Subject: six-axis arm for our welding cells

We build welding cells for trailer and machinery frames, and we want to make our own floor-mounted six-axis industrial welding arm instead of buying one in. We expect to need 300 a year.

It must carry a 150 kg spot-welding gun, whose centre of mass lies 250 mm ahead of the tool flange, at 2,700 mm from the vertical axis, measured to the flange. It should sweep at least 300° about that axis, at 100°/s or more, and come back to a point within 0.2 mm. It works two shifts a day amid dust and spatter, so drives and electrics need IP54. If the power fails it must hold its load where it is, and a fitter must be able to free one axis at a time with the drives off. Safety is to ISO 10218-1.

The tool face is ISO 9409-1-125-6-M10. The base, with its sockets but without their cable plugs, must stand on our 900 mm square plinths and take M20 anchors. The whole arm should stay under 1,200 kg, and our trucks lift it with forks 80 mm wide and 40 mm thick. The supply is three-phase 400 V from a separate cabinet. Our customers run their own gun cables and hoses along the arm and need places to fasten them.

We aim at a factory cost of 20,000 euros without the cabinet. Our plant does CNC machining, grinding, gear cutting, sheet-metal work, welding and painting. Suppliers nearby offer forging, extrusion, moulding, heat treatment, electronics assembly and most kinds of iron and light-alloy casting.

The designer's answer:

**What 150 kg asks of each joint**

The gun weighs 1,472 N. I put the flange 252 mm ahead of the wrist's tilting axis J5, so the gun's centre is 502 mm from it: 739 N m, or about 780 with the wrist's own weight. J4, which rolls the forearm, sees the same when the wrist is bent square.

The lower arm is 1,200 mm long. The wrist centre lies 1,165 mm along and 185 mm above the elbow, so √(1,165² + 185²) = 1,180 mm away. The gun therefore loads the elbow, J3, with 1,472 × 1.682 = 2,480 N m. The shoulder, J2, stands 340 mm ahead of the vertical axis and leans 70° forward. There the gun alone asks 1,472 × 2.81 = 4,140 N m, and with the links I estimate 8,500.

**Carrying the shoulder's weight**

A J2 reducer for 8,500 N m continuous would be far larger than the 4,900 N m unit I want, with a motor to match. So a balancer pulls on a lug of the lower arm, 240 mm from J2.

Coil springs are the simple choice. I want 18.3 kN with the load stretched back overhead and 20.3 kN reaching forward, where the spring is 91 mm longer: 22 N/mm. A coil of that rate is deflected by 920 mm at the far end, and the whole tube is only 541 mm long. A nitrogen spring fits: bore 63 and rod 36 leave 2,099 mm², which at 75 bar pull 15.7 kN. Reaching forward it gives 20.3 kN × 0.236 m = 4,800 N m and leaves the drive 3,700. Stretched back overhead the drive keeps about 4,100, or 84% of its rating. A fast stroke warms the gas and raises its pull, so the balancer's parts must bear 22.5 kN. The 35 mm rod pin, loaded 25 mm from its lug, then sees 134 MPa and yields at about 650; the welds are still to be worked out.

**Motors at the joints**

A parallel linkage would keep the J3 motor and reducer down at the shoulder. Those 68 kg cost J2 750 N m at the elbow, which the spring helps to carry. The linkage would add bars and bearings and get in the way when the arm folds, so J3 is driven directly.

For the wrist, concentric shafts through the forearm would keep two motors at the rear. They would also fill the bore that the cables need. Two 7 kg motors at the wrist cost J3 only about 150 N m. J6's motor sits in the tilting housing. J5's lies across the wrist body and drives by a toothed belt.

**Torque against rating**

All reducers are bought cycloidal units, whose internal bearings carry the joints. Output is motor torque × ratio × 0.8, or the reducer's rating if that is less.

- J1: 28.4 × 145.2 × 0.8 = 3,300 N m, 8,200 peak. The gun alone is 150 × 3.15² = 1,490 kg m² at full stretch, so the peak gives it at most 5.5 rad/s². At 3,000 rpm the joint turns at 124°/s.
- J2: 4,900 N m against 4,100, or 4,500 once a tenth of the gas is lost, when the controller stops the arm.
- J3: 3,700 N m against the gun's 2,480 and an estimated 1,200 for the links. It has practically no margin. The links' moments on J2 and J3 must be worked out before release; above 1,220 N m here, the tilting housing must become aluminium or the reducer larger.
- J4: 6.4 × 192.5 × 0.8 = 986 N m against 780. Its reducer also takes an estimated 2,500 N m of tilting at rest, of 4,400 allowed; the controller must keep accelerations within that.
- J5: 1,000 N m against 780.
- J6: 412 N m, enough for a gun 280 mm off its axis.

Three motor sizes serve six axes: 7.5 kW on J2, 4.4 kW on J1 and J3, and 2 kW on the rest.

**Links for 300 a year and 20,000 euros**

Links milled from solid or welded up cost too many hours each, and die-casting tools of this size would never pay back at 300 a year. Sand casting needs only patterns. It asks for draft, 3 mm of stock on machined faces, and openings that hold the cores.

Base, turret, lower arm and tilting housing are ductile iron. Elbow housing, forearm and wrist body are A356 aluminium, since their weight hangs on J2 and J3. So does that of the tilting housing, whose iron is a cost there.

The lower arm runs along one side only, so the elbow's load twists it: 3.5 kN × 0.255 m = 900 N m. It is therefore a closed box with walls of 10 to 13 mm. At the waist, about 243 × 152 mm, even the full 8,500 N m gives only some 15 MPa, or 45 if a cable window triples it; ductile iron bears about 180 in fatigue.

Round parts such as collar, wrist drum and pins are turned from tube or bar. The elbow's rear cover and the brackets are laser-cut sheet, and the fork pockets and connector box are slices of stock tube. The gears of J1 and J4 are hobbed, case-hardened and ground in their bores.

**A base for a 900 mm plinth**

The feet reach 465 mm from the middle. Pointing forward and sideways they would span 930 mm. On the diagonals they fit a square of 752. Each takes two M20 anchors. The fork pockets have 88 mm clear for the 80 mm forks.

**Cables through the joints**

A cable loop round the outside would have to follow 330° of J1. Instead J1 and J4 have hollow reducers. A 35 mm harness rises through J1's 52 mm sleeve, and an 18 mm one passes J4's 34 mm sleeve. Free loops cross J2, J3 and J5. Clamps and grommets beside the joints keep the twist off the motors' plugs; the harness socket on the elbow has to bear that of J4 itself, up to 210° each way, and must get a clamp ahead of it. Brackets on turret, lower arm and elbow are left for the user's hoses.

**Stops and brakes**

J1 meets a block on the base. J2 and J3 have stops cast on the lower arm. All three work through polyurethane buffers. Every motor has a brake and a two-channel absolute encoder. J2's brake holds 72 × 159 = 11,400 N m, more than the arm weighs on it even with no gas. Each brake has a release button of its own on the connector box, which works with an enabling button held and once the cabinet's key switch has shut off the drives.

**Assembly and service**

The order is base, J1 reducer, turret, J1 and J2 drives, lower arm. The balancer is pinned in empty, when its rod slides by hand, and then charged through its rear cap. It must be let down before a pin is drawn. Elbow, forearm and wrist follow, then belt and cover. The connector plate draws out by 120 mm for a change of the encoder cell.

**Check against the brief**

- 150 kg at 2,700 mm: met for reach; the load is to be tested, since J3 works at its rating. The flange reaches 340 + 1,128 + 1,180 + 252 = 2,900 mm. The wrist centre reaches only about 2,650, which matters if a data sheet quotes reach there.
- Sweep and speed: met, 330° and 120°/s; the stronger J1 stops must leave 300° of that.
- Return within 0.2 mm: to be tested.
- Two shifts: to be tested, J3 above all, once the reducers' life is worked out for the welding cycle.
- IP54: to be tested on motors, connector box, belt room and grease rooms. The cable ways are open and drain. The free loops still need sleeves against spatter.
- Holding without power: met on J2. The other brakes are to be tested under load; J3's needs 20 N m at its motor.
- Freeing one axis: to be tested. There is a button for each axis, and it needs 24 V from the cabinet. From the mains alone it would be dead in a power cut, and anyone the arm has pinned would stay pinned. So a 24 V battery of 7 Ah in the cabinet backs up that supply; a brake draws 0.9 A at most, which it can give for hours. A freed axis can drop the gun, which must be slung first.
- ISO 10218-1: not met by the stops; the rest is to be tested with the cabinet.
- Tool face: met for bolt circle, threads, dowel hole, 80 mm recess and 160 mm outside. The flange is 178 mm across where it covers the J6 reducer, and a tool that centres on the outside would not go over that. Its last 8 mm are therefore turned down to the standard's 160.
- M20 anchors: met, eight 22 mm holes.
- Plinth: met, 792 × 768 mm over sockets and pockets.
- Mass: to be tested by weighing; I estimate 1,000 kg.
- Forks: met for size; balance on the forks is to be tested.
- Supply: met, 400 V.
- Places for hoses: met, with brackets up to the elbow; beyond it there are only spare M8 threads on wrist body and tilting housing.
- Cost: not costed; suppliers' quotes and our machining hours must show the 20,000 euros. Sand castings, stock tube, laser-cut sheet and three motor sizes serve it.

One weak spot I can't accept: the stops take an overrun at set-up speed, not a crash at full speed with the full load, which ISO 10218-1 asks of them. Buffers, J1 block and cast stops must be sized for that before release: on J1 the gun alone brings ½ × 1,490 × 2.16² = 3,500 J, and longer buffers may cost some sweep. For each of the three axes I have yet to work out the energy with links and rotors, the buffers' stroke and the force on what stands behind them. The model still has the stops for set-up speed.

Weak spots that stay open: the wrist axes have only the controller's limits, and the risk assessment must settle whether they need stops. With the elbow folded the spring over-pulls J2 by an estimated 3,200 N m. Without gas the brake holds the arm, but the drive cannot work it continuously. The gas spring's sizes are calculated, so a supplier must confirm them.

design.py (build123d, millimetres) builds the pieces and their assembly, and ends with product, the parts list, where each made piece names the folder of its shop programs. Its other words: bodies: what moves as one, the first standing still; joins: how the copies of a body hold; joints: a tree, each at 0 in the pose drawn; loops: pins that close a linkage; couples: gears, screws, belts and cables; cables: drawn only; order: each copy with the way it comes from, and how far; show: about six seconds of the product at work; stands: false if it is held, hung or bolted down; mounted: what a wall, door or bench holds; yearly: how many are made in a year; spec: the ratings, loads, sizes and flows of such a product; drives: what moves each axis; tools: tool points with their payload. Part 1 of 5:

FILE: design.py
"""Six-axis industrial arm, 150 kg at 2,700 mm: cast links, six servo motors, six cycloidal reducers and a gas-spring balancer."""

import math
from collections import namedtuple
from functools import cache

from build123d import *


# ---------------------------------------------------------------- axes and pose
SHOULDER = (340, 550)  # J2, ahead of J1 and above the floor
ARM_LENGTH = 1200  # J2 to J3
ELBOW_RISE = 185  # J3 to the forearm's axis
FORE_LENGTH = 1165  # along the forearm to J5
FLANGE_FACE = 252  # J5 to the tool flange
SWING, LEAN, PITCH, TILT_UP = 7, 43, 29.5, 26.5  # J1 off the base's middle, lower arm back, forearm up, wrist up

# Each link has a frame with X and Y in the arm's plane and Z toward the lower arm's side.
BASE = Rot(0, 0, -SWING)
TURRET = Plane.XZ.location
ARM = TURRET * Pos(*SHOULDER) * Rot(0, 0, 90 + LEAN)
ELBOW = ARM * Pos(ARM_LENGTH, 0) * Rot(0, 0, PITCH - 90 - LEAN)
FORE = ELBOW * Pos(0, ELBOW_RISE)
TILT = FORE * Pos(FORE_LENGTH, 0) * Rot(0, 0, TILT_UP)
SIDE = Plane.XY  # a link seen from its side
ALONG = Plane.YZ  # seen along its X
ABOVE = Plane((0, 0, 0), x_dir=(1, 0, 0), z_dir=(0, 1, 0))  # seen from its top; on the turret this is the floor plan

# ---------------------------------------------------------------- shop sizes
STOCK = 3  # machining stock on castings
DRAFT = 1.5
FIT = 0.06  # play of a spigot in its seat, taken off the spigot
PRESS = 0.08  # of the sleeves: twice the tolerance of their seats
SQUEEZED = 0.76  # what an O-ring keeps of its cord
GASKET_T, GASKET_GAP = 1, 0.8  # flat gasket between milled faces, free and tightened
BOX_GASKET_T, BOX_GASKET_GAP = 3, 2.4  # those on sawn faces
LEAD = 1  # lead-in chamfer of seats
EDGE_BREAK = 0.4  # the programs chamfer so much off the cut edges that a hand meets
SPOT_FACE = (16, 1.5)  # under an M8 button head on cast skin: diameter, depth
CUTTER_R = 10  # corner that the end mill leaves
THREAD_PITCH = {3: 0.5, 4: 0.7, 5: 0.8, 6: 1, 8: 1.25, 10: 1.5, 12: 1.75, 16: 2, 24: 3}
TAP_DRILL = {3: 2.5, 4: 3.3, 5: 4.2, 6: 5, 8: 6.8, 10: 8.5, 12: 10.2, 16: 14, 24: 21}
CLEARANCE = {3: 3.4, 4: 4.5, 5: 5.5, 6: 6.6, 8: 9, 10: 11, 12: 13.5, 16: 17.5, 20: 22}
COUNTERBORE = {5: 10, 6: 11, 8: 14, 10: 17, 12: 20, 16: 26, 20: 40}
CAP_HEAD = {4: (7, 3), 5: (8.5, 4), 6: (10, 5), 8: (13, 6), 10: (16, 8), 12: (18, 10), 16: (24, 14)}  # ISO 4762: head, key
BUTTON_HEAD = {3: (5.7, 1.65, 2), 4: (7.6, 2.2, 2.5), 6: (10.5, 3.3, 4), 8: (14, 4.4, 5), 10: (17.5, 5.5, 6)}  # ISO 7380: head, height, key
KEY = {16: (5, 2.3), 19: (6, 2.8), 35: (10, 3.3)}  # DIN 6885: width, depth in the hub
DOWEL, LARGE_DOWEL = (6, 16), (12, 32)  # round dowels, and the diamond pins that clock each link on its reducer
PIN_PRESS = {6: 0.03, 12: 0.04}  # the hole that holds a diamond pin is cut with an undersize reamer
PIN_LAND, PIN_WAIST = 0.1, 0.7  # of a diamond head, as shares of its diameter
GAUGE_HOLE = (6, 10)  # one on each side of every joint: with the axis at zero, the two pins of the zeroing gauge enter both
UP = (Align.CENTER, Align.CENTER, Align.MIN)
ORIGIN = [(0, 0)]

# A machined feature enters at height z of the frame "on", from the side "way" (+1 or -1) of that frame's Z.
Holes = namedtuple("Holes", "on z way at d depth m thread sink_d sink reamed", defaults=(0, 0, 0, 0, False))
Seat = namedtuple("Seat", "on z way at d depth cored lead", defaults=(0, LEAD))  # cored: the hole that is there before
Flat = namedtuple("Flat", "on z way at size stock corner", defaults=(CUTTER_R,))  # z: the finished face
Clamp = namedtuple("Clamp", "length width thickness screws bundle")  # split flange that grips the harness over a window
Clip = namedtuple("Clip", "bundle reach")  # P-clip; reach: from its screw to the bundle


def polar(r, angle, centre=(0, 0)):
    return centre[0] + r * math.cos(math.radians(angle)), centre[1] + r * math.sin(math.radians(angle))


def ring_of(r, count, first=0, centre=(0, 0)):
    return [polar(r, first + 360 * k / count, centre) for k in range(count)]


def groups_of(rows, count, first=0, centre=(0, 0)):
    """Equal groups round a centre; each row of a group is (radius, holes, degrees between them)."""
    return [polar(r, first + 360 * g / count + step * (k - (n - 1) / 2), centre) for g in range(count) for r, n, step in rows for k in range(n)]


def grid_of(dx, dy, centre=(0, 0)):
    return [(centre[0] + i * dx / 2, centre[1] + j * dy / 2) for i, j in ((1, 1), (-1, 1), (-1, -1), (1, -1))]


def tapped(on, z, way, at, m, thread, through=0):
    return Holes(on, z, way, at, TAP_DRILL[m], through or thread + math.ceil(3 * THREAD_PITCH[m]), m, thread)


def cleared(on, z, way, at, m, depth, sink=0):
    return Holes(on, z, way, at, CLEARANCE[m], depth, m, 0, COUNTERBORE[m] if sink else 0, sink)


def radial(on, angle, centre=(0, 0)):
    """A frame that faces away from the axis through that centre, at that angle; its X runs along the axis."""
    return Plane(on.from_local_coords((*centre, 0)), x_dir=on.z_dir, z_dir=on.from_local_coords((*polar(1, angle), 0)) - on.origin)


def gauge_hole(d, angle, z, on=SIDE, centre=(0, 0)):
    return Holes(radial(on, angle, centre), d / 2, 1, [(z, 0)], *GAUGE_HOLE, reamed=True)


def grease_port(d, angle, z, wall):
    """A radial M10 hole through a round wall."""
    return tapped(radial(SIDE, angle), d / 2, 1, [(z, 0)], 10, 13, through=wall + 3)


def dowel_hole(on, z, way, at, dowel=DOWEL):
    """The dowel stands on its floor, and out of it by 1 less than half its length."""
    return Holes(on, z, way, at, dowel[0], dowel[1] / 2 + 1, reamed=True)


def pin_hole(on, z, way, at, dowel=DOWEL):
    """The same, tight on the shank of a diamond pin."""
    return dowel_hole(on, z, way, at, dowel)._replace(d=dowel[0] - PIN_PRESS[dowel[0]])


def spot_faced(holes, d=SPOT_FACE[0]):
    """These tapped holes, begun from a flat seat cut into the cast skin."""
    sink = SPOT_FACE[1]
    return holes._replace(sink_d=d, sink=sink, thread=holes.thread + sink, depth=holes.depth + sink)


def faced(on, z, way, at, d, cored=0, stock=STOCK):
    """A round face, finished at z."""
    return Seat(on, z + way * stock, way, at, d, stock, cored, 0)


def ring_step(on, z, way, at, d, cord):
    """The step round a spigot that holds an O-ring, squeezed by a quarter."""
    return Seat(on, z, way, at, d + 2.8 * cord, SQUEEZED * cord, d, 0)


def ring_bed(on, z, way, at, ring, cored=0):
    """The recess in a face that holds an O-ring (bore, cord) by its outside."""
    return Seat(on, z, way, at, ring[0] + 2 * ring[1] + 0.2, SQUEEZED * ring[1], cored, 0)


# ---------------------------------------------------------------- bought drives
# Servo motors, each with brake, absolute encoder and an oil seal that keeps the reducer's grease from them: flange face at z = 0
Motor = namedtuple("Motor", "name frame length flange spigot circle m shaft reach collar end_m cord kg")
J2_MOTOR = Motor("AC servo motor 7.5 kW 48 Nm 400 V 26 A, 180 frame, 24 V brake of 72 Nm, two-channel 17-bit absolute encoder, PTC thermal protector, FKM oil seal", 180, 420, 20, 114.3, 200, 12, 35, 79, 45, 8, 2, 34)
MAIN_MOTOR = Motor("AC servo motor 4.4 kW 28.4 Nm 400 V 14 A, 180 frame, 24 V brake, two-channel 17-bit absolute encoder, PTC thermal protector, FKM oil seal", 180, 270, 20, 114.3, 200, 12, 35, 79, 45, 8, 2, 24)
WRIST_MOTOR = Motor("AC servo motor 2 kW 6.4 Nm 400 V 6 A, 100 frame, 24 V brake, two-channel 17-bit absolute encoder, PTC thermal protector, FKM oil seal", 100, 196, 10, 95, 115, 8, 19, 45, 25, 6, 1.5, 7)
SPIGOT_HEIGHT, COLLAR_HEIGHT = 3, 10
MOTOR_SEALS = {45: (62, 7), 25: (40, 7)}  # DIN 3760, on the shaft's collar and flush with the spigot: outside, width

# Cycloidal reducers: output face at z = 0, body toward -Z
Reducer = namedtuple("Reducer", "name out_d lip body flange front back end length bore pinion crank cord kg")
J1_REDUCER = Reducer("hollow cycloidal reducer 4900 Nm, ratio 37.3, with rear cover, seal seat and drain (RV-500C class)", 428, 21, 444, 524, 22, 52, 110, 122, 110, 0, 0, 0, 135)
J2_REDUCER = Reducer("cycloidal reducer 4900 Nm, ratio 159 (RV-500N class)", 250, 10, 280, 325, 46, 86, 108, 137, 40, 30, 104, 2, 57)
J3_REDUCER = Reducer("cycloidal reducer 3724 Nm, ratio 185 (RV-380N class)", 224, 10, 252, 295, 60, 98, 108, 131, 40, 30, 90, 2, 44)
J4_REDUCER = Reducer("hollow cycloidal reducer 1100 Nm, tilting moment 4400 Nm, ratio 55 (TwinSpin TS 220 H class)", 184, 20, 188, 222, 21, 55, 96, 110, 64, 0, 0, 1.5, 22.4)
J5_REDUCER = Reducer("cycloidal reducer 1000 Nm, ratio 161, with a ported rear cover and a pulley shaft on a 6004 bearing in its carrier (RV-100N class)", 150, 10, 174, 208, 16, 60, 70, 92, 36, 16, 64, 2, 14)
J6_REDUCER = Reducer("cycloidal reducer 412 Nm, ratio 81 (RV-42N class)", 120, 14, 132, 159, 15, 35, 43, 58, 22, 16, 46, 1.5, 6.3)
REDUCERS = {"J1": J1_REDUCER, "J2": J2_REDUCER, "J3": J3_REDUCER, "J4": J4_REDUCER, "J5": J5_REDUCER, "J6": J6_REDUCER}
J1_CASE_AT = ring_of(244, 20, 4)
J1_UNDER_MOTOR = [polar(180, a) for a in (99, 118, 168, 180)]  # these screws are reached through the motor's pad
J1_OUT_AT = [polar(180, a) for a in (*range(3, 88, 12), *range(215, 300, 12))] + J1_UNDER_MOTOR
J2_CASE_AT = ring_of(151, 16, 11.25)
J2_GROUP, J3_GROUP = -70, -7  # where the first bolt group lies on each hub of the lower arm
J2_OUT_AT = groups_of([(100, 6, 13.5), (76, 2, 20)], 3, J2_GROUP)
J3_OUT_AT = groups_of([(94, 5, 17), (70, 3, 20)], 3, J3_GROUP)
J3_CASE_AT = ring_of(136.5, 18, 10)
J4_CASE_AT = ring_of(102, 12, 15)
FORE_ROW = 78  # the forearm's screws stand in four straight rows, so far from its axis
FORE_SCREW_AT = [p for t in (-30, -10, 10, 30) for p in ((FORE_ROW, t), (t, FORE_ROW), (-FORE_ROW, t), (t, -FORE_ROW))]
J5_CASE_AT = ring_of(95, 12, 15)
J5_SEAM = (201, 5)  # the rebate of the J5 reducer's rim against the tilting housing: diameter, width
J5_OUT_AT = groups_of([(54, 4, 22)], 3, 60)
J6_LONG_AT = groups_of([(72.5, 2, 30)], 4)
J6_SHORT_AT = ring_of(72.5, 4, 45)
J6_OUT_AT = groups_of([(49, 2, 24)], 6, 30)
CARRIER_DOWELS = {"J1": polar(180, 308), "J2": polar(96, J2_GROUP + 60), "J3": polar(96, J3_GROUP + 60), "J4": polar(FORE_ROW, 45), "J5": polar(62, 0), "J6": polar(49, 60)}
PILOT = (120, 5.9)  # recess in the face of the hollow J4 carrier
CARRIER_RINGS = {"J1": (260, 3), "J2": (44, 2), "J3": (44, 2), "J4": (115, 2.5), "J5": (46, 2), "J6": (28, 2)}  # O-rings on the output faces: bore, cord

Gear = namedtuple("Gear", "module teeth width")
BACKLASH = 0.1
J1_WHEEL, J1_PINION = Gear(2, 120, 24), Gear(2, 30, 26)
J4_WHEEL, J4_PINION = Gear(1.5, 84, 16), Gear(1.5, 24, 20)
J1_CENTRES = J1_WHEEL.module * (J1_WHEEL.teeth + J1_PINION.teeth) / 2
J4_CENTRES = J4_WHEEL.module * (J4_WHEEL.teeth + J4_PINION.teeth) / 2
BELT_PITCH, BELT_WIDTH, SMALL_PULLEY, LARGE_PULLEY, BELT_CENTRES = 5, 25, 32, 40, 220  # HTD 620-5M-25

# ---------------------------------------------------------------- base (its Z is up)
BASE_HEIGHT, BASE_PARTING = 150, 42
BASE_D, BASE_TOP_D, BASE_ROOM_D = 576, 552, 530
FOOT_REACH, FOOT_WIDTH, FOOT_HEIGHT, FOOT_CHAMFER = 465, 186, 50, 26
FOOT_RIBS = [(0, 20, 108), (-82, 12, 70), (82, 12, 70)]  # place across the foot, thickness, height at the wall
ANCHOR_AT = (418, 54)  # from the middle, and to each side
J1_FACE = 184  # output face of the J1 reducer
J1_LEDGE = J1_FACE - J1_REDUCER.back
SIDE_PAD, SIDE_PAD_LENGTH, REAR_PAD, REAR_PAD_WIDTH = 274, 270, 298, 212
PAD_MIDDLE = 98
POCKET = (100, 6, 200)  # fork pocket: square tube, wall, length
POCKET_PLATE = (264, 96, 10)
POCKET_SCREW_AT = grid_of(236, 56)
BOX = (200, 100, 4, 80)  # connector box: tube of that width, height and wall, and its length
CABLE_WAY = ((34, 86), (68, 50))  # window from the box into the base: middle and size
BUNDLE_D, ARM_BUNDLE_D = 35, 27  # the harness, packed tight: all twelve cables, and the eight that go on from the turret
# A plate on two pillars behind the sockets grips the harness in a grommet, keeps the twist of J1 off them, and shuts the window with a foam gasket.
# It comes out with the connector plate, as far as the loop in the base allows.
CLAMP_AT, CLAMP_PLATE, CLAMP_T, CLAMP_HOLE = (CABLE_WAY[0][0], CABLE_WAY[0][1] - PAD_MIDDLE), (80, 62, 14), 2, 44
FOAM_T, PILLAR, PILLAR_AT = 4, (80, 14), [(4, -33), (36, 35)]  # pillars: length, depth of their threads
BOX_SCREW_AT = grid_of(176, 76)
EARTH_AT, LOCK_WASHER_T = (0, 32), 0.7  # earth screw inside the box, with a toothed washer on each side of its terminal
BOX_EARTH = cleared(ABOVE, -BOX[1] / 2, -1, [(-40, -28)], 6, BOX[2] + 1)  # the box's own earth screw, in its lower wall
PLATE_T = 3
STOP_BLOCK, STOP_FOOT, STOP_POST = (150, 28, 56), 24, 36  # J1 stop: its size, the height of its foot, and the length of the post that carries a buffer on each side
STOP_SCREW_AT, STOP_DOWEL_AT, STOP_BUFFER_Z = [(-60, 0), (60, 0)], [(-34, 0), (34, 0)], 42
J1_STOP_R = 285
J1_DRAIN = (143, 66)  # angle and height of the pipe that lets the J1 grease out through the base's wall
MARK_ANGLE, MARK = -11, (46, 68, 280, 116)  # recess for the zeroing gauge: width, height, floor, middle
MARK_PAD, MARK_FACE = 60, 286
MARK_SEAT = MARK[2] - STOCK  # its floor as milled
BASE_SIDES = [Plane((0, 0, 0), x_dir=(-s, 0, 0), z_dir=(0, s, 0)) for s in (-1, 1)]
BASE_REAR = Plane((0, 0, 0), x_dir=(0, -1, 0), z_dir=(-1, 0, 0))
BASE_MARK = Plane((0, 0, 0), x_dir=(*polar(1, MARK_ANGLE + 90), 0), z_dir=(*polar(1, MARK_ANGLE), 0))
FEET = (45, 135, 225, 315)
PAD_FOOT = 46  # where the milled pads end
BASE_CUTS = dict(
    sole=Flat(SIDE, 0, -1, ORIGIN, (2 * FOOT_REACH - 120,) * 2, STOCK),
    tooling=Holes(SIDE, FOOT_HEIGHT, 1, [polar(44, a + 90, polar(350, a)) for a in FEET], 9, 30),
    top=faced(SIDE, BASE_HEIGHT, 1, ORIGIN, 2 * REAR_PAD + 60, J1_REDUCER.flange - 2 * STOCK),
    flange_seat=Seat(SIDE, BASE_HEIGHT, 1, ORIGIN, J1_REDUCER.flange, BASE_HEIGHT - J1_LEDGE, J1_REDUCER.body - 2 * STOCK),
    spigot_seat=Seat(SIDE, J1_LEDGE, 1, ORIGIN, J1_REDUCER.body, 40, J1_REDUCER.body - 2 * STOCK),
    reducer=tapped(SIDE, J1_LEDGE, 1, J1_CASE_AT, 16, 30, through=60),
    stop=tapped(SIDE, BASE_HEIGHT, 1, [(-J1_STOP_R, x) for x, _ in STOP_SCREW_AT], 12, 26),
    stop_dowel=dowel_hole(SIDE, BASE_HEIGHT, 1, [(-J1_STOP_R, STOP_DOWEL_AT[0][0])], LARGE_DOWEL),
    stop_pin=pin_hole(SIDE, BASE_HEIGHT, 1, [(-J1_STOP_R, STOP_DOWEL_AT[1][0])], LARGE_DOWEL),
    anchors=cleared(SIDE, FOOT_HEIGHT, 1, [polar(s * ANCHOR_AT[1], a + 90, polar(ANCHOR_AT[0], a)) for a in FEET for s in (-1, 1)], 20, FOOT_HEIGHT + 4, 5),
    rear_pad=Flat(SIDE, PAD_FOOT, 1, [(-REAR_PAD - 10, 0)], (20, REAR_PAD_WIDTH + 44), BASE_HEIGHT - PAD_FOOT, 9.9),
    box=tapped(BASE_REAR, REAR_PAD, 1, [(x, y + PAD_MIDDLE) for x, y in BOX_SCREW_AT], 6, 14),
    earth=tapped(BASE_REAR, REAR_PAD, 1, [(EARTH_AT[0], EARTH_AT[1] + PAD_MIDDLE)], 6, 14),
    mark_seat=Flat(SIDE.rotated((0, 0, MARK_ANGLE)), BASE_HEIGHT - MARK[1], 1, [(MARK_SEAT + 8, 0)], (16, MARK[0] - 2), MARK[1], 7.9),
    mark=tapped(BASE_MARK, MARK_SEAT, 1, [(0, MARK[3])], 8, 13),  # holds the zeroing gauge; a screw keeps it clean
    gauge=gauge_hole(2 * MARK_SEAT, MARK_ANGLE, BASE_HEIGHT - 10),
    drain=Holes(radial(SIDE, J1_DRAIN[0]), BASE_D / 2, 1, [(J1_DRAIN[1], 0)], 16, 28),
)
BASE_SIDE_PADS = [Flat(SIDE, PAD_FOOT, 1, [(0, s * (SIDE_PAD + 10))], (SIDE_PAD_LENGTH + 22, 20), BASE_HEIGHT - PAD_FOOT, 9.9) for s in (-1, 1)]
BASE_SIDE_HOLES = [tapped(on, SIDE_PAD, 1, [(x, y + PAD_MIDDLE) for x, y in POCKET_SCREW_AT], 12, 19) for on in BASE_SIDES]

# ---------------------------------------------------------------- balancer (X toward its eye)
TRUNNION, BALANCER_Z = (-304, 536), 181
ROD_PIN = (30, 238)  # on the lower arm
EYE = (ARM * Pos(*ROD_PIN, BALANCER_Z)).position
EYE_REACH = math.hypot(EYE.X - TRUNNION[0], EYE.Z - TRUNNION[1])
BALANCER = TURRET * Pos(*TRUNNION, BALANCER_Z) * Rot(0, 0, math.degrees(math.atan2(EYE.Z - TRUNNION[1], EYE.X - TRUNNION[0])))
TUBE_D, TUBE_BORE, TUBE_REAR, TUBE_FRONT = 170, 154, -246, 290  # tube 170 x 8
RING_D, RING_WIDTH, RING_FLATS, RING_LUG, RING_EAR = 188, 50, 210, 68, (28, 106)  # the ear takes a lifting eye: width, height
SQUARE, SQUARE_CORNER, SQUARE_T, FRONT_T = 178, 34, 24, 25
SQUARE_ACROSS = math.ceil(math.sqrt(2) * (SQUARE - 2 * SQUARE_CORNER) + 2 * SQUARE_CORNER)  # over its corners
FRONT_SPIGOT, TUBE_END, TUBE_SPIGOT = 8, TUBE_FRONT + 5, TUBE_BORE - 0.6  # the tube runs through its flange, and the spigots of front plate and cap sit in its bore
FRONT_SCREW_AT = grid_of(134, 134)
PIN_D, BUSH = 36, (40, 15)  # pins of the trunnions; their wrapped bushes: outside, length
BUSH_SEAT = BUSH[1] + LEAD  # the bush is pressed to its floor, which lies in the ring, clear of the tube
ROD_D, ROD_M, ROD_THREAD = 36, 24, 26
WIPER_PLATE, WIPER = (84, 8, 4), (44, 5)  # the plate round the rod: diameter, thickness, spigot; its wiper: outside, width
WIPER_SCREW_AT = ring_of(33, 4, 45)
EYE_D, EYE_WIDTH, EYE_SHANK = 76, 40, (48, 72)
Spherical = namedtuple("Spherical", "bore ball d inner outer")  # inner, outer: the widths of its rings
EYE_BEARING, EYE_PRESS = Spherical(35, 47, 55, 25, 20), 0.04  # ISO 12240-1, GE 35: it keeps the pin's bending off the rod and its seals
# A nitrogen spring that pulls lies in the tube and bears on the front plate. Its 2.2 litres, charged to 75 bar with the arm 8 degrees back, pull with 15.7 kN there,
# with 18.3 kN and 4,300 N m at 65 degrees back, and with 20.3 kN and 4,800 N m at 70 degrees forward. J2's range takes 236 of its stroke, and the forward stop 253.
GasSpring = namedtuple("GasSpring", "d length nose nose_length guide bore piston rod stroke thread")  # guide, piston, rod: their lengths; thread: the depth of the holes in its face
GAS_SPRING = GasSpring(110, 490, 48, 20, 60, 63, 30, 375, 280, 15)
FILL_HOLE = 25  # in the cap, before the spring's valve; a plug with a filter lets the tube breathe there
PISTON_FACE = EYE_REACH - EYE_SHANK[1] - GAS_SPRING.rod
CAP_D, CAP_T, CAP_SCREW_AT = 120, 12, ring_of(47, 4)
PIN_CAP_D, PIN_CAP_T, PIN_SCREW_AT = 74, 10, ring_of(28, 4, 2)

# ---------------------------------------------------------------- turret
RING_BOTTOM, FLOOR_TOP, TURRET_RING_D = 182, 208, 536
SKIRT_BOTTOM, SKIRT_D = J1_FACE - 12, 452  # the skirt centres the turret on the carrier before the sleeve meets its seal, and clears the heads of the case screws
NECK_D, TUB_D = 482, 444
DECK_BOTTOM, DECK_TOP = 262, 294
DECK_PLAN = [(-205, -325, 10), (160, -325, 10), (212, -199, 30), (305, -135, 30), (335, -20, 60), (290, 90, 60), (150, 270, 150), (-275, 270, 170), (-275, -80, 40), (-205, -180, 40)]
J1_MOTOR_ANGLE, J1_MOTOR_FACE = 143, 288
J1_MOTOR_AT = polar(J1_CENTRES, J1_MOTOR_ANGLE)
GEAR_ROOM, DOME_WALL = (256, 246), 16
PINION_ROOM = (84, J1_FACE + 10)  # diameter and floor: it is closed below, where the carrier's O-ring passes under it
J1_SLEEVE, SLEEVE_NOSE = (60, 52, 68), (56, 5)  # outside, bore, height of its lower end; tip and length of the cone that opens the seal's lip
J1_SEAL = (75, 8, 70)  # on the sleeve, in the neck of the reducer's rear cover: outside, width, height of its lower face
WALL_Z, CHEEK_Z = (31, 71), (291, 335)
BOSS_D, PANEL_DEPTH = 142, 9
CHEEK_FACE = BALANCER_Z + 156
WALL_FACE = BALANCER_Z - 156
CHEEK_OUTLINE = [(-205, 268, 8), (164, 268, 14), (140, 414, 116), (-142, 410, 150), (-246, 566, 0), (-364, 500, 0)]
CHEEK_PANEL = [(-186, 308, 6), (126, 308, 6), (114, 390, 76), (-156, 385, 170), (-232, 498, 6), (-284, 456, 6), (-226, 374, 6), (-186, 374, 6)]
WALL_OUTLINE = [(-215, 280, 0), (240, 280, 0), (240, 604, 0), (-304, 604, 0), (-360, 502, 0)]
WALL_PANEL = [(-195, 320, 14), (125, 320, 14), (125, 582, 14), (-235, 582, 14), (-215, 490, 30), (-275, 440, 14)]
WALL_WINDOW = ((-35, 428), (210, 214))  # the J1 motor stands behind it
WALL_TAB = (-98, 612, 50, 34)  # middle and size of the pad on the wall's top
DRUM_D, DRUM_Z = 344, (40, 158)
J2_FACE = 202  # output face of the J2 reducer
J2_LEDGE = J2_FACE - J2_REDUCER.back
J2_MOTOR_FACE, J2_NECK_D = -50, 244
PEDESTAL = [(150, 280, 0), (287, 280, 0), (452, 420, 0), (340, 550, 0), (168, 550, 0), (150, 470, 0)]
PEDESTAL_Z = 150
PEDESTAL_POCKETS = [[(170, 300, 6), (222, 300, 6), (222, 416, 6), (170, 470, 6)], [(238, 300, 6), (262, 300, 6), (262, 390, 6), (238, 404, 6)], [(278, 302, 4), (312, 330, 4), (312, 374, 4), (278, 383, 4)], [(326, 341, 3), (364, 373, 3), (326, 373, 3)]]
STOP_LUGS = [[(470, 551, 0), (558, 551, 4), (558, 532, 6), (440, 420, 0)], [(122, 551, 4), (210, 551, 0), (190, 460, 0), (122, 528, 6)]]
STOP_LUG_Z, STOP_R, J2_BUFFER_Z = (90, 154), 200, 120
TOP_FIN, TOP_FIN_Z = [(306, 710, 0), (372, 710, 0), (346, 784, 5), (318, 784, 5)], (72, 100)
GUSSETS, GUSSET_T = (-24, -9, 6), 14
REAR_WEB, REAR_WEB_Z = [(-152, FLOOR_TOP - 8, 0), (-100, FLOOR_TOP - 8, 0), (-100, DECK_BOTTOM + 4, 0), (-156, DECK_BOTTOM + 4, 0)], 206  # one on each side of the neck, from the ring up to the deck
J1_DOG = (296, 40)  # reach and width of the lug that meets the buffers of the base's stop
DECK_FORK, DECK_FORK_Z = [(146, 290, 0), (180, 290, 0), (180, 330, 3), (169, 330, 2), (169, 304, 4), (157, 304, 4), (157, 330, 2), (146, 330, 3)], (266, 282)  # for a cable tie
CHEEK_PADS = [((-222, 337), (48, 64)), ((32, 382), (42, 56))]  # for cable brackets
PAD_SCREWS = 38
PAD_FACE = CHEEK_Z[1] + 2
CLIP_AT, TURRET_CLIP = (148, 550), Clip(BUNDLE_D, 36)  # clip of the harness on the wall's far face
J2_GAUGE = 40  # the gauge hole's angle on the lower arm, which stands upright at zero
TURRET_CUTS = dict(
    sole=faced(ABOVE, SKIRT_BOTTOM, -1, ORIGIN, SKIRT_D + 8, J1_REDUCER.out_d - 12),
    carrier_seat=Seat(ABOVE, SKIRT_BOTTOM, -1, ORIGIN, J1_REDUCER.out_d, J1_FACE - SKIRT_BOTTOM, GEAR_ROOM[0]),
    sleeve_seat=Seat(ABOVE, GEAR_ROOM[1], -1, ORIGIN, J1_SLEEVE[0], DOME_WALL + 9, J1_SLEEVE[0] - 2 * STOCK),
    carrier_ring=ring_bed(ABOVE, J1_FACE, -1, ORIGIN, CARRIER_RINGS["J1"], GEAR_ROOM[0]),
    j1_grease=tapped(ABOVE, GEAR_ROOM[1] + DOME_WALL, 1, [polar(105, 50)], 10, 13, through=DOME_WALL + 3),
    j2_grease=tapped(SIDE, J2_MOTOR_FACE, -1, [polar(106, 90, SHOULDER)], 10, 13, through=70),
    clip=tapped(SIDE, WALL_Z[0], -1, [CLIP_AT], 8, 14),
    j1_pad=Flat(ABOVE, J1_MOTOR_FACE, 1, [J1_MOTOR_AT], (192, 192), STOCK),
    j1_spigot=Seat(ABOVE, J1_MOTOR_FACE, 1, [J1_MOTOR_AT], MAIN_MOTOR.spigot, 6, 84, 0),
    j1_ring=ring_step(ABOVE, J1_MOTOR_FACE, 1, [J1_MOTOR_AT], MAIN_MOTOR.spigot, MAIN_MOTOR.cord),
    j1_motor=tapped(ABOVE, J1_MOTOR_FACE, 1, ring_of(MAIN_MOTOR.circle / 2, 4, 45, J1_MOTOR_AT), 12, 24),
    carrier=cleared(ABOVE, FLOOR_TOP, 1, J1_OUT_AT, 16, 30, 2),
    screw_ways=Holes(ABOVE, J1_MOTOR_FACE, 1, J1_UNDER_MOTOR, COUNTERBORE[16], J1_MOTOR_FACE - GEAR_ROOM[1] + 1),
    dowel=Holes(ABOVE, J1_FACE, -1, [CARRIER_DOWELS["J1"]], LARGE_DOWEL[0] - PIN_PRESS[LARGE_DOWEL[0]], FLOOR_TOP - J1_FACE + 1, reamed=True),  # its diamond pin is driven in from above, once the turret is seated
    j1_gauge=gauge_hole(TURRET_RING_D, MARK_ANGLE, J1_FACE + 8, ABOVE),
    j2_gauge=gauge_hole(DRUM_D + 2, J2_GAUGE + 90, DRUM_Z[1] - 55, centre=SHOULDER),
    tooling=Holes(ABOVE, DECK_TOP, 1, [(-170, -255), (140, -255), (-215, 190), (150, 235)], 9, 38),
    wall_tooling=Holes(SIDE, WALL_Z[1] + 1, 1, [(196, 330), (196, 420), (-222, 356)], 9, 48),
    drum_face=faced(SIDE, DRUM_Z[1], 1, [SHOULDER], DRUM_D + 6, J2_REDUCER.flange - 2 * STOCK),
    j2_flange=Seat(SIDE, DRUM_Z[1], 1, [SHOULDER], J2_REDUCER.flange, DRUM_Z[1] - J2_LEDGE, J2_REDUCER.body - 2 * STOCK),
    j2_body=Seat(SIDE, J2_LEDGE, 1, [SHOULDER], J2_REDUCER.body, 26, J2_REDUCER.body - 24, 0),
    j2_ring=ring_step(SIDE, J2_LEDGE, 1, [SHOULDER], J2_REDUCER.body, J2_REDUCER.cord),
    j2_case=tapped(SIDE, J2_LEDGE, 1, [(SHOULDER[0] + x, SHOULDER[1] + y) for x, y in J2_CASE_AT], 12, 27),
    cheek_face=faced(SIDE, CHEEK_FACE, 1, [TRUNNION], CAP_D + 6),
    cheek_bore=Seat(SIDE, CHEEK_FACE, 1, [TRUNNION], 50, 47),
    cheek_cap=tapped(SIDE, CHEEK_FACE, 1, [(TRUNNION[0] + x, TRUNNION[1] + y) for x, y in CAP_SCREW_AT], 8, 18),
    pads=tapped(SIDE, PAD_FACE, 1, [(x, y + s * PAD_SCREWS / 2) for (x, y), _ in CHEEK_PADS for s in (-1, 1)], 8, 18, through=52),
    j2_pad=faced(SIDE, J2_MOTOR_FACE, -1, [SHOULDER], J2_NECK_D + 8, 84),
    j2_spigot=Seat(SIDE, J2_MOTOR_FACE, -1, [SHOULDER], J2_MOTOR.spigot, 6, 84, 0),
    j2_motor_ring=ring_step(SIDE, J2_MOTOR_FACE, -1, [SHOULDER], J2_MOTOR.spigot, J2_MOTOR.cord),
    j2_motor=tapped(SIDE, J2_MOTOR_FACE, -1, ring_of(J2_MOTOR.circle / 2, 4, 45, SHOULDER), 12, 24),
    wall_face=faced(SIDE, WALL_FACE, -1, [TRUNNION], CAP_D + 14),
    wall_bore=Seat(SIDE, WALL_FACE, -1, [TRUNNION], 50, 47),
    wall_cap=tapped(SIDE, WALL_FACE, -1, [(TRUNNION[0] + x, TRUNNION[1] + y) for x, y in CAP_SCREW_AT], 8, 18),
    buffers=tapped(ABOVE, 551, 1, [(SHOULDER[0] + s * STOP_R, -J2_BUFFER_Z) for s in (-1, 1)], 8, 14),
)

# ---------------------------------------------------------------- lower arm (X from J2 to J3)
ARM_HUB_R, ARM_END_R, ARM_WAIST_R = 172, 149, 4600  # shoulder hub, elbow hub, the arc of each flank
ARM_HUB_Z, ARM_BACK, ARM_PARTING, ARM_WALL, ARM_EDGE = 160, 178, 206, 11, 7
ARM_CROWN = [(-190, 270), (0, 299), (170, 320), (400, 332), (700, 330), (920, 317), (1060, 299), (1200, 285), (1370, 276)]  # its outer face
Hub = namedtuple("Hub", "x floor recess_r boss_d rib group rows")
SHOULDER_HUB = Hub(0, 228, 144, 104, (13, 14), J2_GROUP, (62, 114, 43))
ELBOW_HUB = Hub(ARM_LENGTH, 245, 132, 80, (13, 12), J3_GROUP, (56, 108, 43))
BOLT_BED = 3  # depth of the beds of the bolt groups
J3_FACE = 218  # output face of the J3 reducer
LUG_Z, LUG_R = (ARM_PARTING, 243), 46
ARM_WINDOWS, ARM_WINDOW_D = [(330, 40), (880, 40)], 76  # cable ways in the inner wall
ARM_PADS, ARM_PAD, ARM_PAD_SCREWS = [(312, 333), (927, 321)], (48, 106), 70  # x and face of the bracket pads
ARM_CLAMP = Clamp(124, 90, 10, 100, ARM_BUNDLE_D)
J3_STOP, J3_BUFFER_Z = (194, 18), 134  # from J3, and degrees off the arm's middle
Dog = namedtuple("Dog", "at turn length width root splay tip")  # a stop cast on the arm's inner face, out to z = tip; its root runs so far on into the hub, and its flanks are splayed to land flat
J2_DOG, J3_DOG = Dog(polar(STOP_R + 2, 2.5), 2.5, 48, 134.5, 12, 18.5, 139), Dog(polar(J3_STOP[0], 180 + J3_STOP[1], (ARM_LENGTH, 0)), 180 + J3_STOP[1], 44, 46, 28, 0, 118)
J2_TOE = J2_DOG._replace(length=46, width=111, tip=104)  # this narrower step meets the buffer, and has squeezed it by 10 when the dog lands on the lug beside it
J3_BUFFERS = [tapped(radial(SIDE, J3_DOG.turn + s * 90, J3_DOG.at), J3_DOG.width / 2 - 1, 1, [(J3_BUFFER_Z, 0)], 8, 13) for s in (-1, 1)]
J3_GAUGE = 35  # the gauge hole's angle on the lower arm, to which the forearm stands square at zero
ARM_CUTS = dict(
    hub_faces=faced(SIDE, ARM_HUB_Z, -1, [(0, 0)], 2 * ARM_HUB_R + 4, 280),
    end_face=faced(SIDE, ARM_HUB_Z, -1, [(ARM_LENGTH, 0)], 2 * ARM_END_R + 4, 252),
    j2_tip=Flat(SIDE, J2_TOE.tip, -1, [J2_TOE.at], (68, 144), STOCK),
    j3_tip=Flat(SIDE, J3_DOG.tip, -1, [J3_DOG.at], (68, 72), STOCK),
    j2_seat=Seat(SIDE, J2_FACE - 8, -1, ORIGIN, J2_REDUCER.out_d, 8),
    j3_seat=Seat(SIDE, J3_FACE - 8, -1, [(ARM_LENGTH, 0)], J3_REDUCER.out_d, 8),
    j2_ring=ring_bed(SIDE, J2_FACE, -1, ORIGIN, CARRIER_RINGS["J2"]),
    j3_ring=ring_bed(SIDE, J3_FACE, -1, [(ARM_LENGTH, 0)], CARRIER_RINGS["J3"]),
    j2_dowel=pin_hole(SIDE, J2_FACE, -1, [CARRIER_DOWELS["J2"]], LARGE_DOWEL),
    j3_dowel=pin_hole(SIDE, J3_FACE, -1, [(ARM_LENGTH + CARRIER_DOWELS["J3"][0], CARRIER_DOWELS["J3"][1])], LARGE_DOWEL),
    j2_gauge=gauge_hole(2 * ARM_HUB_R - 2, J2_GAUGE, ARM_HUB_Z + 9),
    j3_gauge=gauge_hole(2 * ARM_END_R - 2, J3_GAUGE, ARM_HUB_Z + 9, centre=(ARM_LENGTH, 0)),
    clamps=tapped(SIDE, ARM_BACK, -1, [(x + s * ARM_CLAMP.screws / 2, y) for x, y in ARM_WINDOWS for s in (-1, 1)], 6, ARM_WALL + 3, through=ARM_WALL + 6),
    j2_bolts=cleared(SIDE, SHOULDER_HUB.floor - BOLT_BED, 1, J2_OUT_AT, 12, 36, 2),
    j3_bolts=cleared(SIDE, ELBOW_HUB.floor - BOLT_BED, 1, [(ARM_LENGTH + x, y) for x, y in J3_OUT_AT], 12, 38, 2),
    plug=tapped(SIDE, SHOULDER_HUB.floor + 12, 1, ORIGIN, 10, 16, through=52),  # lets the J2 grease out
    lug_face=faced(SIDE, LUG_Z[1], 1, [ROD_PIN], 2 * LUG_R + 6),
    lug_bore=Seat(SIDE, LUG_Z[1], 1, [ROD_PIN], EYE_BEARING.bore, 39),
    lug_cap=tapped(SIDE, LUG_Z[1], 1, [(ROD_PIN[0] + x, ROD_PIN[1] + y) for x, y in PIN_SCREW_AT], 6, 14),
    drains=Holes(SIDE, ARM_BACK, -1, [(x, -ARM_PAD_SCREWS / 2) for x, _ in ARM_PADS], 9, 16),
    swivel=tapped(SIDE, ELBOW_HUB.floor + 6, 1, [(ARM_LENGTH - 12, s * 12) for s in (-1, 1)], 6, 13),
)
ARM_PAD_FLATS = [Flat(SIDE, z, 1, [(x, 0)], (ARM_PAD[0] + 16, ARM_PAD[1] + 16), STOCK) for x, z in ARM_PADS]
ARM_PAD_HOLES = [tapped(SIDE, z, 1, [(x, s * ARM_PAD_SCREWS / 2) for s in (-1, 1)], 8, 14, through=26) for x, z in ARM_PADS]

# ---------------------------------------------------------------- elbow housing (X along the forearm, origin on J3)
ELBOW_HUB_D, ELBOW_NEAR, J3_MOTOR_FACE, ELBOW_FAR = 336, 148, -12, -166
J3_LEDGE = J3_FACE - J3_REDUCER.back
J3_MOTOR_WALL = 38  # it keeps the blind holes of the motor's screws out of the grease room
ELBOW_FRONT, COLLAR_FACE, ELBOW_REAR, ELBOW_TOP = 277, 313, 12, 296
CHIN, CHIN_Z = [(20, -20, 0), (119, -119, 0), (240, 2, 20), (240, 120, 0), (20, 120, 0)], (-42, 112)
GEARBOX = [(168, 22, 8), (ELBOW_FRONT + 2, 22, 8), (ELBOW_FRONT, ELBOW_TOP, 10), (168, ELBOW_TOP, 0)]
SIDE_CHEEK = [(-20, 150, 0), (60, 60, 0), (150, 24, 0), (ELBOW_FRONT + 2, 24, 6), (268, 206, 6), (20, 166, 0)]
MOTOR_BOX, MOTOR_BOX_NEAR = [(ELBOW_REAR - STOCK - 3, 109, 0), (200, 109, 0), (200, ELBOW_TOP + 4, 0), (ELBOW_REAR - STOCK - 3, ELBOW_TOP + 2, 0)], 110
MOTOR_ROOM = [(128, -150, 12), (276, -150, 12), (276, 88, 12), (190, 88, 12), (190, -24, 4), (128, -24, 12)]  # seen from behind
CHIN_ROOM = [(34, 270, 8), (236, 270, 8), (236, 120, 8), (200, 44, 8), (200, -16, 8), (124, -92, 8), (34, 0, 0)]  # seen from the side
WEB_ROOM, WEB_BAYS = [(184, 140, 0), (238, 140, 0), (238, 106, 8), (203, 46, 6), (184, 46, 6)], [(-124, -90), (-66, 10)]  # they core out the web under the J4 motor
CHEEK_ROOM = [(88, 120, 0), (88, 160, 6), (184, 176, 6), (184, 222, 8), (238, 222, 8), (238, 106, 8), (203, 46, 6), (140, 46, 0)]  # and this the near cheek
ELBOW_RIB = [(160, 10, 0), (196, -46, 0), (214, -48, 8), (ELBOW_FRONT + 2, 12, 8), (ELBOW_FRONT + 2, 60, 0), (160, 60, 0)]
ELBOW_RIBS, ELBOW_RIB_T = (104, 45, -45), 14
SHORT_RIB, SHORT_RIB_Z = [(202, 60, 0), (202, -6, 6), (258, -6, 8), (ELBOW_FRONT + 2, 14, 8), (ELBOW_FRONT + 2, 60, 0)], -111
FAR_WEB, FAR_WEB_X = [(-40, -48, 0), (28, -48, 0), (28, -160, 0), (20, -160, 0)], (199, 213)  # it slants from the last full rib to the far corner; seen from behind
RIB_SILL = [(170, -20, 0), (197, -45, 0), (213, -46, 3), (224, -35, 2), (200, -14, 0)]  # it closes the pockets between the ribs
CROSS_WALLS = [(22, (45, 138)), (48, (-156, -114))]  # across the outer pockets: lower face, from and to
RIB_POCKET = [(215, -30, 0), (300, -30, 0), (300, 140, 0), (ELBOW_FRONT, 140, 0), (215, 34, 0)]
RIB_BAYS = [(52, 134), (-38, 38), (-104, -52), (-152, -118)]
ELBOW_STUDS = [(232, 82), (292, 58)]  # bosses on its top
ELBOW_BEVEL = Plane((0, 204, ELBOW_NEAR - 2), x_dir=(0.78, 0, 0.08), z_dir=(-0.08, 0.62, 0.78))  # from the near cheek up to the top
CHEEK_FIN, CHEEK_FIN_Z = (46, 22, 2, (286, ELBOW_RISE + 4)), (100, 144)  # it falls from the near cheek to the collar's boss
BOX_LEDGE = (88, 20, 4, (96, 284))  # raised strip along the motor box's upper edge
FOLD_LUG, FOLD_LUG_TOP = [(172, 26, 2), (248, 26, 3), (236, 58, 4), (172, 52, 2)], 166  # the J3 dog's buffers meet this as the elbow folds,
OPEN_LUG, OPEN_LUG_TURN = [(140, -41, 0), (216, -41, 5), (216, -64, 6), (116, -108, 0)], 182.5  # and this, on the hub's rear, as it opens
J4_FACE = 440  # output face of the J4 reducer
J4_MOTOR_AT, J4_MOTOR_FACE = (ELBOW_RISE, -J4_CENTRES), 243
J4_AXIS = [(ELBOW_RISE, 0)]
J4_GEARS = 273  # rear face of the wheel
J4_SLEEVE, J4_SEAL = (40, 34), (52, 7)  # outside and bore of the sleeve; outside and width of its seal
COLLAR_D, COLLAR_SPIGOT, COLLAR_BORE, COLLAR_CORD = 240, 150, 134, 2
REAR_COVER = [(112, -161, 6), (293, -161, 6), (293, 105, 6), (174, 105, 6), (174, -18, 2), (112, -18, 6)]
REAR_GROMMET, WRIST_PLUG = (ELBOW_RISE, -103, 76), (222, 22, 41)  # place and hole: the way of the J4 motor's plugs, and the socket at which the wrist's harness parts
REAR_SCREW_AT = [(120, -145), (120, -34), (285, -145), (285, -28), (285, 90), (182, 90)]
TOP_PAD = (50, -66)  # bracket on the motor box, seen from above
ELBOW_CLIP_AT, ELBOW_CLIP = (-112, -55), Clip(ARM_BUNDLE_D, 30)  # it ends the J3 loop on the hub's far face, ahead of every plug
ELBOW_CUTS = dict(
    hub_face=faced(SIDE, ELBOW_NEAR, 1, ORIGIN, J3_REDUCER.flange + 30, J3_REDUCER.flange - 2 * STOCK),
    j3_flange=Seat(SIDE, ELBOW_NEAR, 1, ORIGIN, J3_REDUCER.flange, ELBOW_NEAR - J3_LEDGE, J3_REDUCER.body - 2 * STOCK),
    j3_body=Seat(SIDE, J3_LEDGE, 1, ORIGIN, J3_REDUCER.body, 14, J3_REDUCER.body - 14, 0),
    j3_ring=ring_step(SIDE, J3_LEDGE, 1, ORIGIN, J3_REDUCER.body, J3_REDUCER.cord),
    j3_case=tapped(SIDE, J3_LEDGE, 1, J3_CASE_AT, 10, 26),
    j3_pad=Flat(SIDE, J3_MOTOR_FACE, -1, ORIGIN, (184, 184), STOCK + 2),
    j3_spigot=Seat(SIDE, J3_MOTOR_FACE, -1, ORIGIN, MAIN_MOTOR.spigot, 6, 84, 0),
    j3_motor_ring=ring_step(SIDE, J3_MOTOR_FACE, -1, ORIGIN, MAIN_MOTOR.spigot, MAIN_MOTOR.cord),
    j3_motor=tapped(SIDE, J3_MOTOR_FACE, -1, ring_of(MAIN_MOTOR.circle / 2, 4, 45), 12, 24),
    j3_grease=tapped(SIDE, J3_MOTOR_FACE - STOCK, -1, [polar(101, a) for a in (95, 180, 270)], 10, 13, through=48),  # fill, vent and drain
    collar_face=faced(ALONG, COLLAR_FACE, 1, J4_AXIS, COLLAR_D + 8, 138),
    collar_seat=Seat(ALONG, COLLAR_FACE, 1, J4_AXIS, COLLAR_SPIGOT, 6, 138, 0),
    collar_ring=ring_step(ALONG, COLLAR_FACE, 1, J4_AXIS, COLLAR_SPIGOT, COLLAR_CORD),
    seal_seat=Seat(ALONG, J4_GEARS - 10, 1, J4_AXIS, J4_SEAL[0], J4_SEAL[1] + 1, 44),
    collar=tapped(ALONG, COLLAR_FACE, 1, [(ELBOW_RISE + x, y) for x, y in J4_CASE_AT], 8, 26),
    j4_pad=Flat(ALONG, J4_MOTOR_FACE, -1, [J4_MOTOR_AT], (112, 112), STOCK, 25),
    j4_spigot=Seat(ALONG, J4_MOTOR_FACE, -1, [J4_MOTOR_AT], WRIST_MOTOR.spigot, 5, 0, 0),
    j4_ring=ring_step(ALONG, J4_MOTOR_FACE, -1, [J4_MOTOR_AT], WRIST_MOTOR.spigot, WRIST_MOTOR.cord),
    pinion_room=Seat(ALONG, J4_MOTOR_FACE + 5, -1, [J4_MOTOR_AT], 50, 53, 0, 0),
    j4_motor=tapped(ALONG, J4_MOTOR_FACE, -1, ring_of(WRIST_MOTOR.circle / 2, 4, 45, J4_MOTOR_AT), 8, 18),
    cover=tapped(ALONG, ELBOW_REAR, -1, REAR_SCREW_AT, 6, 12),
    plug=Holes(SIDE, COLLAR_D / 2 - 2, 1, [(298, ELBOW_RISE + 44)], TAP_DRILL[8], 68, 8, 26, 16, 14),
    tooling=Holes(ALONG, GEARBOX[0][0] - 4, -1, grid_of(44, 58, (62, -107)), 9, 90),
    hub_tooling=Holes(SIDE, J3_MOTOR_FACE - STOCK, -1, [polar(136.5, a) for a in (180, 260, 280)], 9, 137),
    gauge=gauge_hole(ELBOW_HUB_D - 6, J3_GAUGE + 90, ELBOW_NEAR - 14),
    bracket=tapped(ABOVE, ELBOW_TOP + 6, 1, [(TOP_PAD[0], TOP_PAD[1] + s * PAD_SCREWS / 2) for s in (-1, 1)], 8, 14, through=31),
    clip=tapped(SIDE, J3_MOTOR_FACE - STOCK, -1, [ELBOW_CLIP_AT], 8, 14),
    spare=spot_faced(tapped(ELBOW_BEVEL, 0, 1, [(216, 74)], 8, 13)),  # for a user's hose clip; a screw keeps it clean
)

# ---------------------------------------------------------------- forearm (its Z is the J4 axis)
COLLAR_END, COLLAR_NOSE = 432, 458
J4_LEDGE = J4_FACE - J4_REDUCER.back
FORE_D, FORE_BORE, FORE_FLANGE_D = 141, 118, 186
FORE_SEATS, FORE_CONES, FORE_END = (478, 712), (518, 672), 780
FORE_POCKET_WIDTH, WRIST_SPIGOT = 94, 124
FAR_SIDE = 270  # round the J4 and the J6 axis
NAME_PAD = (24, 120)
FORE_SIDES = [Plane((0, 0, 0), x_dir=(0, 0, 1), z_dir=(*polar(1, a), 0)) for a in (0, 90, 180, 270)]
FORE_POCKETS = [Flat(on, FORE_D / 2 + 0.3, 1, [(FORE_SEATS[0] + 28, 0), (FORE_SEATS[1] - 28, 0)], (56, FORE_POCKET_WIDTH), 24) for on in FORE_SIDES]
FORE_CUTS = dict(
    root=cleared(SIDE, J4_FACE, -1, FORE_SCREW_AT, 8, FORE_SEATS[0] - J4_FACE + 1),
    end=cleared(SIDE, FORE_END, 1, FORE_SCREW_AT, 8, FORE_END - FORE_SEATS[1] + 1),
    root_dowel=pin_hole(SIDE, J4_FACE, -1, [CARRIER_DOWELS["J4"]]),
    end_dowel=pin_hole(SIDE, FORE_END, 1, [CARRIER_DOWELS["J4"]]),
    gauge=gauge_hole(FORE_FLANGE_D, FAR_SIDE, COLLAR_NOSE + 10),
)

# ---------------------------------------------------------------- wrist body and oval cover (forearm's frame)
J5_MOTOR_X = FORE_LENGTH - BELT_CENTRES
OVAL_R, OVAL_Z = (91, 117), (160, 219)  # small and large end; inner and outer face
OVAL_WALL, BELT_FLOOR = 14, 190
COVER_TOP, COVER_FLANGE, COVER_STEP, COVER_WALL = 255, 8, 5, 5
J5_FACE = 172  # output face of the J5 reducer
WRIST_NECK = 808
# Sections of the body from its far side to the oval: z, rear, front, half height, corner
WRIST_ROWS = [(-84, 836, 944, 76, 20), (-70, 822, 954, 83, 24), (0, 812, 978, 85, 24), (70, 816, 1004, 87, 30), (118, 840, 1022, 88, 62), (168, 858, 1034, 89, 87)]
WRIST_WALL = 10
WINDOW_WALL = 24  # the front wall frames the window and carries the wrist's twist round it

THUMB = [(20, 905, 992, -87.5, -68), (-84, 914, 990, -85, -69.5), (-150, 932, 988, -83, -71), (-163, 944, 984, -80, -74)]  # guard of the motor plugs: z, rear, front, bottom, top
MOTOR_WELL, WRIST_WINDOW = (108, 104, 12), (118, 142, 50)  # length, width, corner
# The round motor plate shuts the well wherever its slots let it stand. Plate and motor are bedded in flange sealant, so that the belt room is closed.
MOTOR_PLATE_D, MOTOR_PLATE_T, MOTOR_PLATE_AT, BELT_TAKE_UP = 150, 10, grid_of(36, 121), 4
COVER_SCREW_R = OVAL_WALL / 2
OVAL_SLANT = math.degrees(math.asin((OVAL_R[1] - OVAL_R[0]) / BELT_CENTRES))
COVER_SCREW_AT = [(J5_MOTOR_X - OVAL_R[0] + COVER_SCREW_R, 0), (FORE_LENGTH + OVAL_R[1] - COVER_SCREW_R, 0)] + [
    polar(OVAL_R[0] + (OVAL_R[1] - OVAL_R[0]) * f - COVER_SCREW_R, s * (90 + OVAL_SLANT), (J5_MOTOR_X + BELT_CENTRES * f, 0)) for f in (0.25, 0.88) for s in (-1, 1)]
COVER_PLUG_AT = [(1096, 56), (996, -38)]
INPUT_BEARING, PILOT_BEARING_Z = (20, 27, 42, 12), -64  # two 6004 carry the pulley shaft, one in the wrist body and one so deep in the reducer's carrier
INPUT_SEAL, PULLEY_SEAT = (35, 7), 16  # outside and width of the seal that keeps the J5 grease off the belt; the shaft's end
NECK_GROMMET = (18, 10)  # bundle and thickness: it sits behind the forearm's spigot and keeps the twist of J4 off the motors' plugs
J6_WAY, WRIST_CLAMP = (872, 40), Clamp(64, 40, 10, 48, 15)  # where the J6 cables leave the far wall
CARRIER_WASHER = (10.5, 18, 1.6)  # ISO 7092, hardened: on these the J5 carrier's screws take their full torque
J5_GAUGE = 60
WRIST_CENTRE = [(FORE_LENGTH, 0)]
J5_RING_BED = ring_bed(SIDE, J5_FACE, -1, WRIST_CENTRE, CARRIER_RINGS["J5"])
WRIST_CUTS = dict(
    rim=Flat(SIDE, OVAL_Z[1], 1, [(J5_MOTOR_X + 122, 0)], (460, 260), STOCK),
    motor_bed=Seat(SIDE, OVAL_Z[1], 1, [(J5_MOTOR_X, 0)], MOTOR_PLATE_D + BELT_TAKE_UP + 2, OVAL_Z[1] - BELT_FLOOR, MOTOR_WELL[1], 0),
    cover=tapped(SIDE, OVAL_Z[1], 1, COVER_SCREW_AT, 5, 13),
    plate=tapped(SIDE, BELT_FLOOR, 1, [(J5_MOTOR_X + x, y) for x, y in MOTOR_PLATE_AT], 6, 16),
    bolts=cleared(SIDE, BELT_FLOOR + STOCK, 1, [(FORE_LENGTH + x, y) for x, y in J5_OUT_AT], 10, 40, STOCK)._replace(sink_d=CARRIER_WASHER[1] + 1),
    carrier_seat=Seat(SIDE, OVAL_Z[0] + 4, -1, WRIST_CENTRE, J5_REDUCER.out_d, J5_FACE - OVAL_Z[0] - 4),
    case_room=Seat(SIDE, OVAL_Z[0], -1, WRIST_CENTRE, J5_REDUCER.body + 6, 4, 0, 0),
    ring=J5_RING_BED,
    bearing_seat=Seat(SIDE, J5_FACE + J5_RING_BED.depth, -1, WRIST_CENTRE, INPUT_BEARING[2], INPUT_BEARING[3] - J5_RING_BED.depth),
    seal_seat=Seat(SIDE, BELT_FLOOR + STOCK, 1, WRIST_CENTRE, INPUT_SEAL[0], 11),
    dowel=pin_hole(SIDE, J5_FACE, -1, [(FORE_LENGTH + CARRIER_DOWELS["J5"][0], CARRIER_DOWELS["J5"][1])]),
    gauge=gauge_hole(2 * OVAL_R[1] - 1, J5_GAUGE, J5_FACE + 4, centre=WRIST_CENTRE[0]),
    cable_way=Seat(SIDE, WRIST_ROWS[0][0], -1, [J6_WAY], 30, 18),
    clamp=tapped(SIDE, WRIST_ROWS[0][0], -1, [(J6_WAY[0] + s * WRIST_CLAMP.screws / 2, J6_WAY[1]) for s in (-1, 1)], 6, 12, through=19),
    root_face=faced(ALONG, FORE_END, -1, ORIGIN, FORE_FLANGE_D + 6, FORE_BORE - 6),
    root_seat=Seat(ALONG, FORE_END, -1, ORIGIN, WRIST_SPIGOT, 5 + NECK_GROMMET[1], FORE_BORE - 6),
    root_dowel=Holes(ALONG, FORE_END, -1, [CARRIER_DOWELS["J4"]], DOWEL[0], DOWEL[1] / 2, reamed=True),
    root=tapped(ALONG, FORE_END, -1, FORE_SCREW_AT, 8, 19),
    drain=Holes(ABOVE, -86, -1, [(880, 20)], 8, 20),
    spare=tapped(ABOVE, 0.8 - OVAL_R[1], -1, [(FORE_LENGTH, -J5_FACE)], 8, 13),  # for a user's hose clip; a screw keeps it clean
)
COVER_BOTTOM = OVAL_Z[1] + GASKET_GAP
COVER_CUTS = dict(
    sole=Flat(SIDE, COVER_BOTTOM, -1, [(J5_MOTOR_X + 122, 0)], (460, 260), 2),
    screws=cleared(SIDE, COVER_TOP, 1, COVER_SCREW_AT, 5, 40, COVER_TOP - COVER_BOTTOM - COVER_FLANGE + 1),
    plugs=tapped(SIDE, COVER_TOP, 1, COVER_PLUG_AT, 8, 13, through=16),
)

# ---------------------------------------------------------------- tilting housing (X along J6), drum and flange (Z along J6)
TILT_SIZE, TILT_REAR, TILT_FRONT, TILT_ROOM, TILT_CORNER = 162, -27, 122, 116, 18
TILT_BOSS_D, TILT_BEVEL = 210, 14
WRIST_CLIP, WRIST_CLIP_AT = Clip(WRIST_CLAMP.bundle, 24), (10, 16)  # it holds the J6 cables on the housing's top
J5_LEDGE = J5_FACE - J5_REDUCER.back
J6_FACE = 230  # output face of the J6 reducer
J6_LEDGE = J6_FACE - J6_REDUCER.back
WRIST_DRUM_D, FLANGE_DRUM_D, DRUM_END = 176, 178, 186
DOWEL_AT = ring_of(72.5, 2)  # a round dowel and a diamond pin locate the drum on the housing
TOOL_CIRCLE, TOOL_RECESS, TOOL_RIM = 125, (80, 8), (160, 8)  # ISO 9409-1-125-6-M10; recess and outside: diameter, length
TILT_CUTS = dict(
    boss_face=faced(SIDE, J5_LEDGE, 1, ORIGIN, TILT_BOSS_D + 4, J5_REDUCER.body - 12),
    body_seat=Seat(SIDE, J5_LEDGE, 1, ORIGIN, J5_REDUCER.body, 12, J5_REDUCER.body - 12, 0),
    ring=ring_step(SIDE, J5_LEDGE, 1, ORIGIN, J5_REDUCER.body, J5_REDUCER.cord),
    case=tapped(SIDE, J5_LEDGE, 1, J5_CASE_AT, 8, 18),
    front_face=Flat(ALONG, TILT_FRONT, 1, ORIGIN, (TILT_SIZE + 20,) * 2, STOCK + 1),
    drum=tapped(ALONG, TILT_FRONT, 1, J6_LONG_AT, 6, 17),
    dowel=dowel_hole(ALONG, TILT_FRONT, 1, DOWEL_AT[:1]),
    pin=pin_hole(ALONG, TILT_FRONT, 1, DOWEL_AT[1:]),
    plug=spot_faced(tapped(ABOVE, -TILT_SIZE / 2, -1, [(104, 44)], 8, 13)),  # for a user's hose clip; a screw keeps it clean
    clip=tapped(ABOVE, TILT_SIZE / 2, 1, [WRIST_CLIP_AT], 8, 12),
    gauge=gauge_hole(TILT_BOSS_D, J5_GAUGE, J5_LEDGE - 9),
)
J5_PORT_ANGLES, J5_PORT_Z = (90, 210), J5_LEDGE - 18  # grease inlet and outlet
J5_PORTS = [grease_port(TILT_BOSS_D, a, J5_PORT_Z, 25) for a in J5_PORT_ANGLES]
J6_PORTS = [grease_port(WRIST_DRUM_D, a, TILT_FRONT + 38, 29) for a in (0, 225)]
DRUM_CUTS = dict(
    gauge=gauge_hole(WRIST_DRUM_D, FAR_SIDE, DRUM_END - 12),
    long=cleared(SIDE, J6_LEDGE, 1, J6_LONG_AT, 6, J6_LEDGE - TILT_FRONT + 3),
    short=tapped(SIDE, J6_LEDGE, 1, J6_SHORT_AT, 6, 15),
    dowels=Holes(SIDE, TILT_FRONT, -1, DOWEL_AT, DOWEL[0], 8, reamed=True),
    motor=tapped(SIDE, TILT_FRONT, -1, ring_of(WRIST_MOTOR.circle / 2, 4, 45), 8, 17),
)
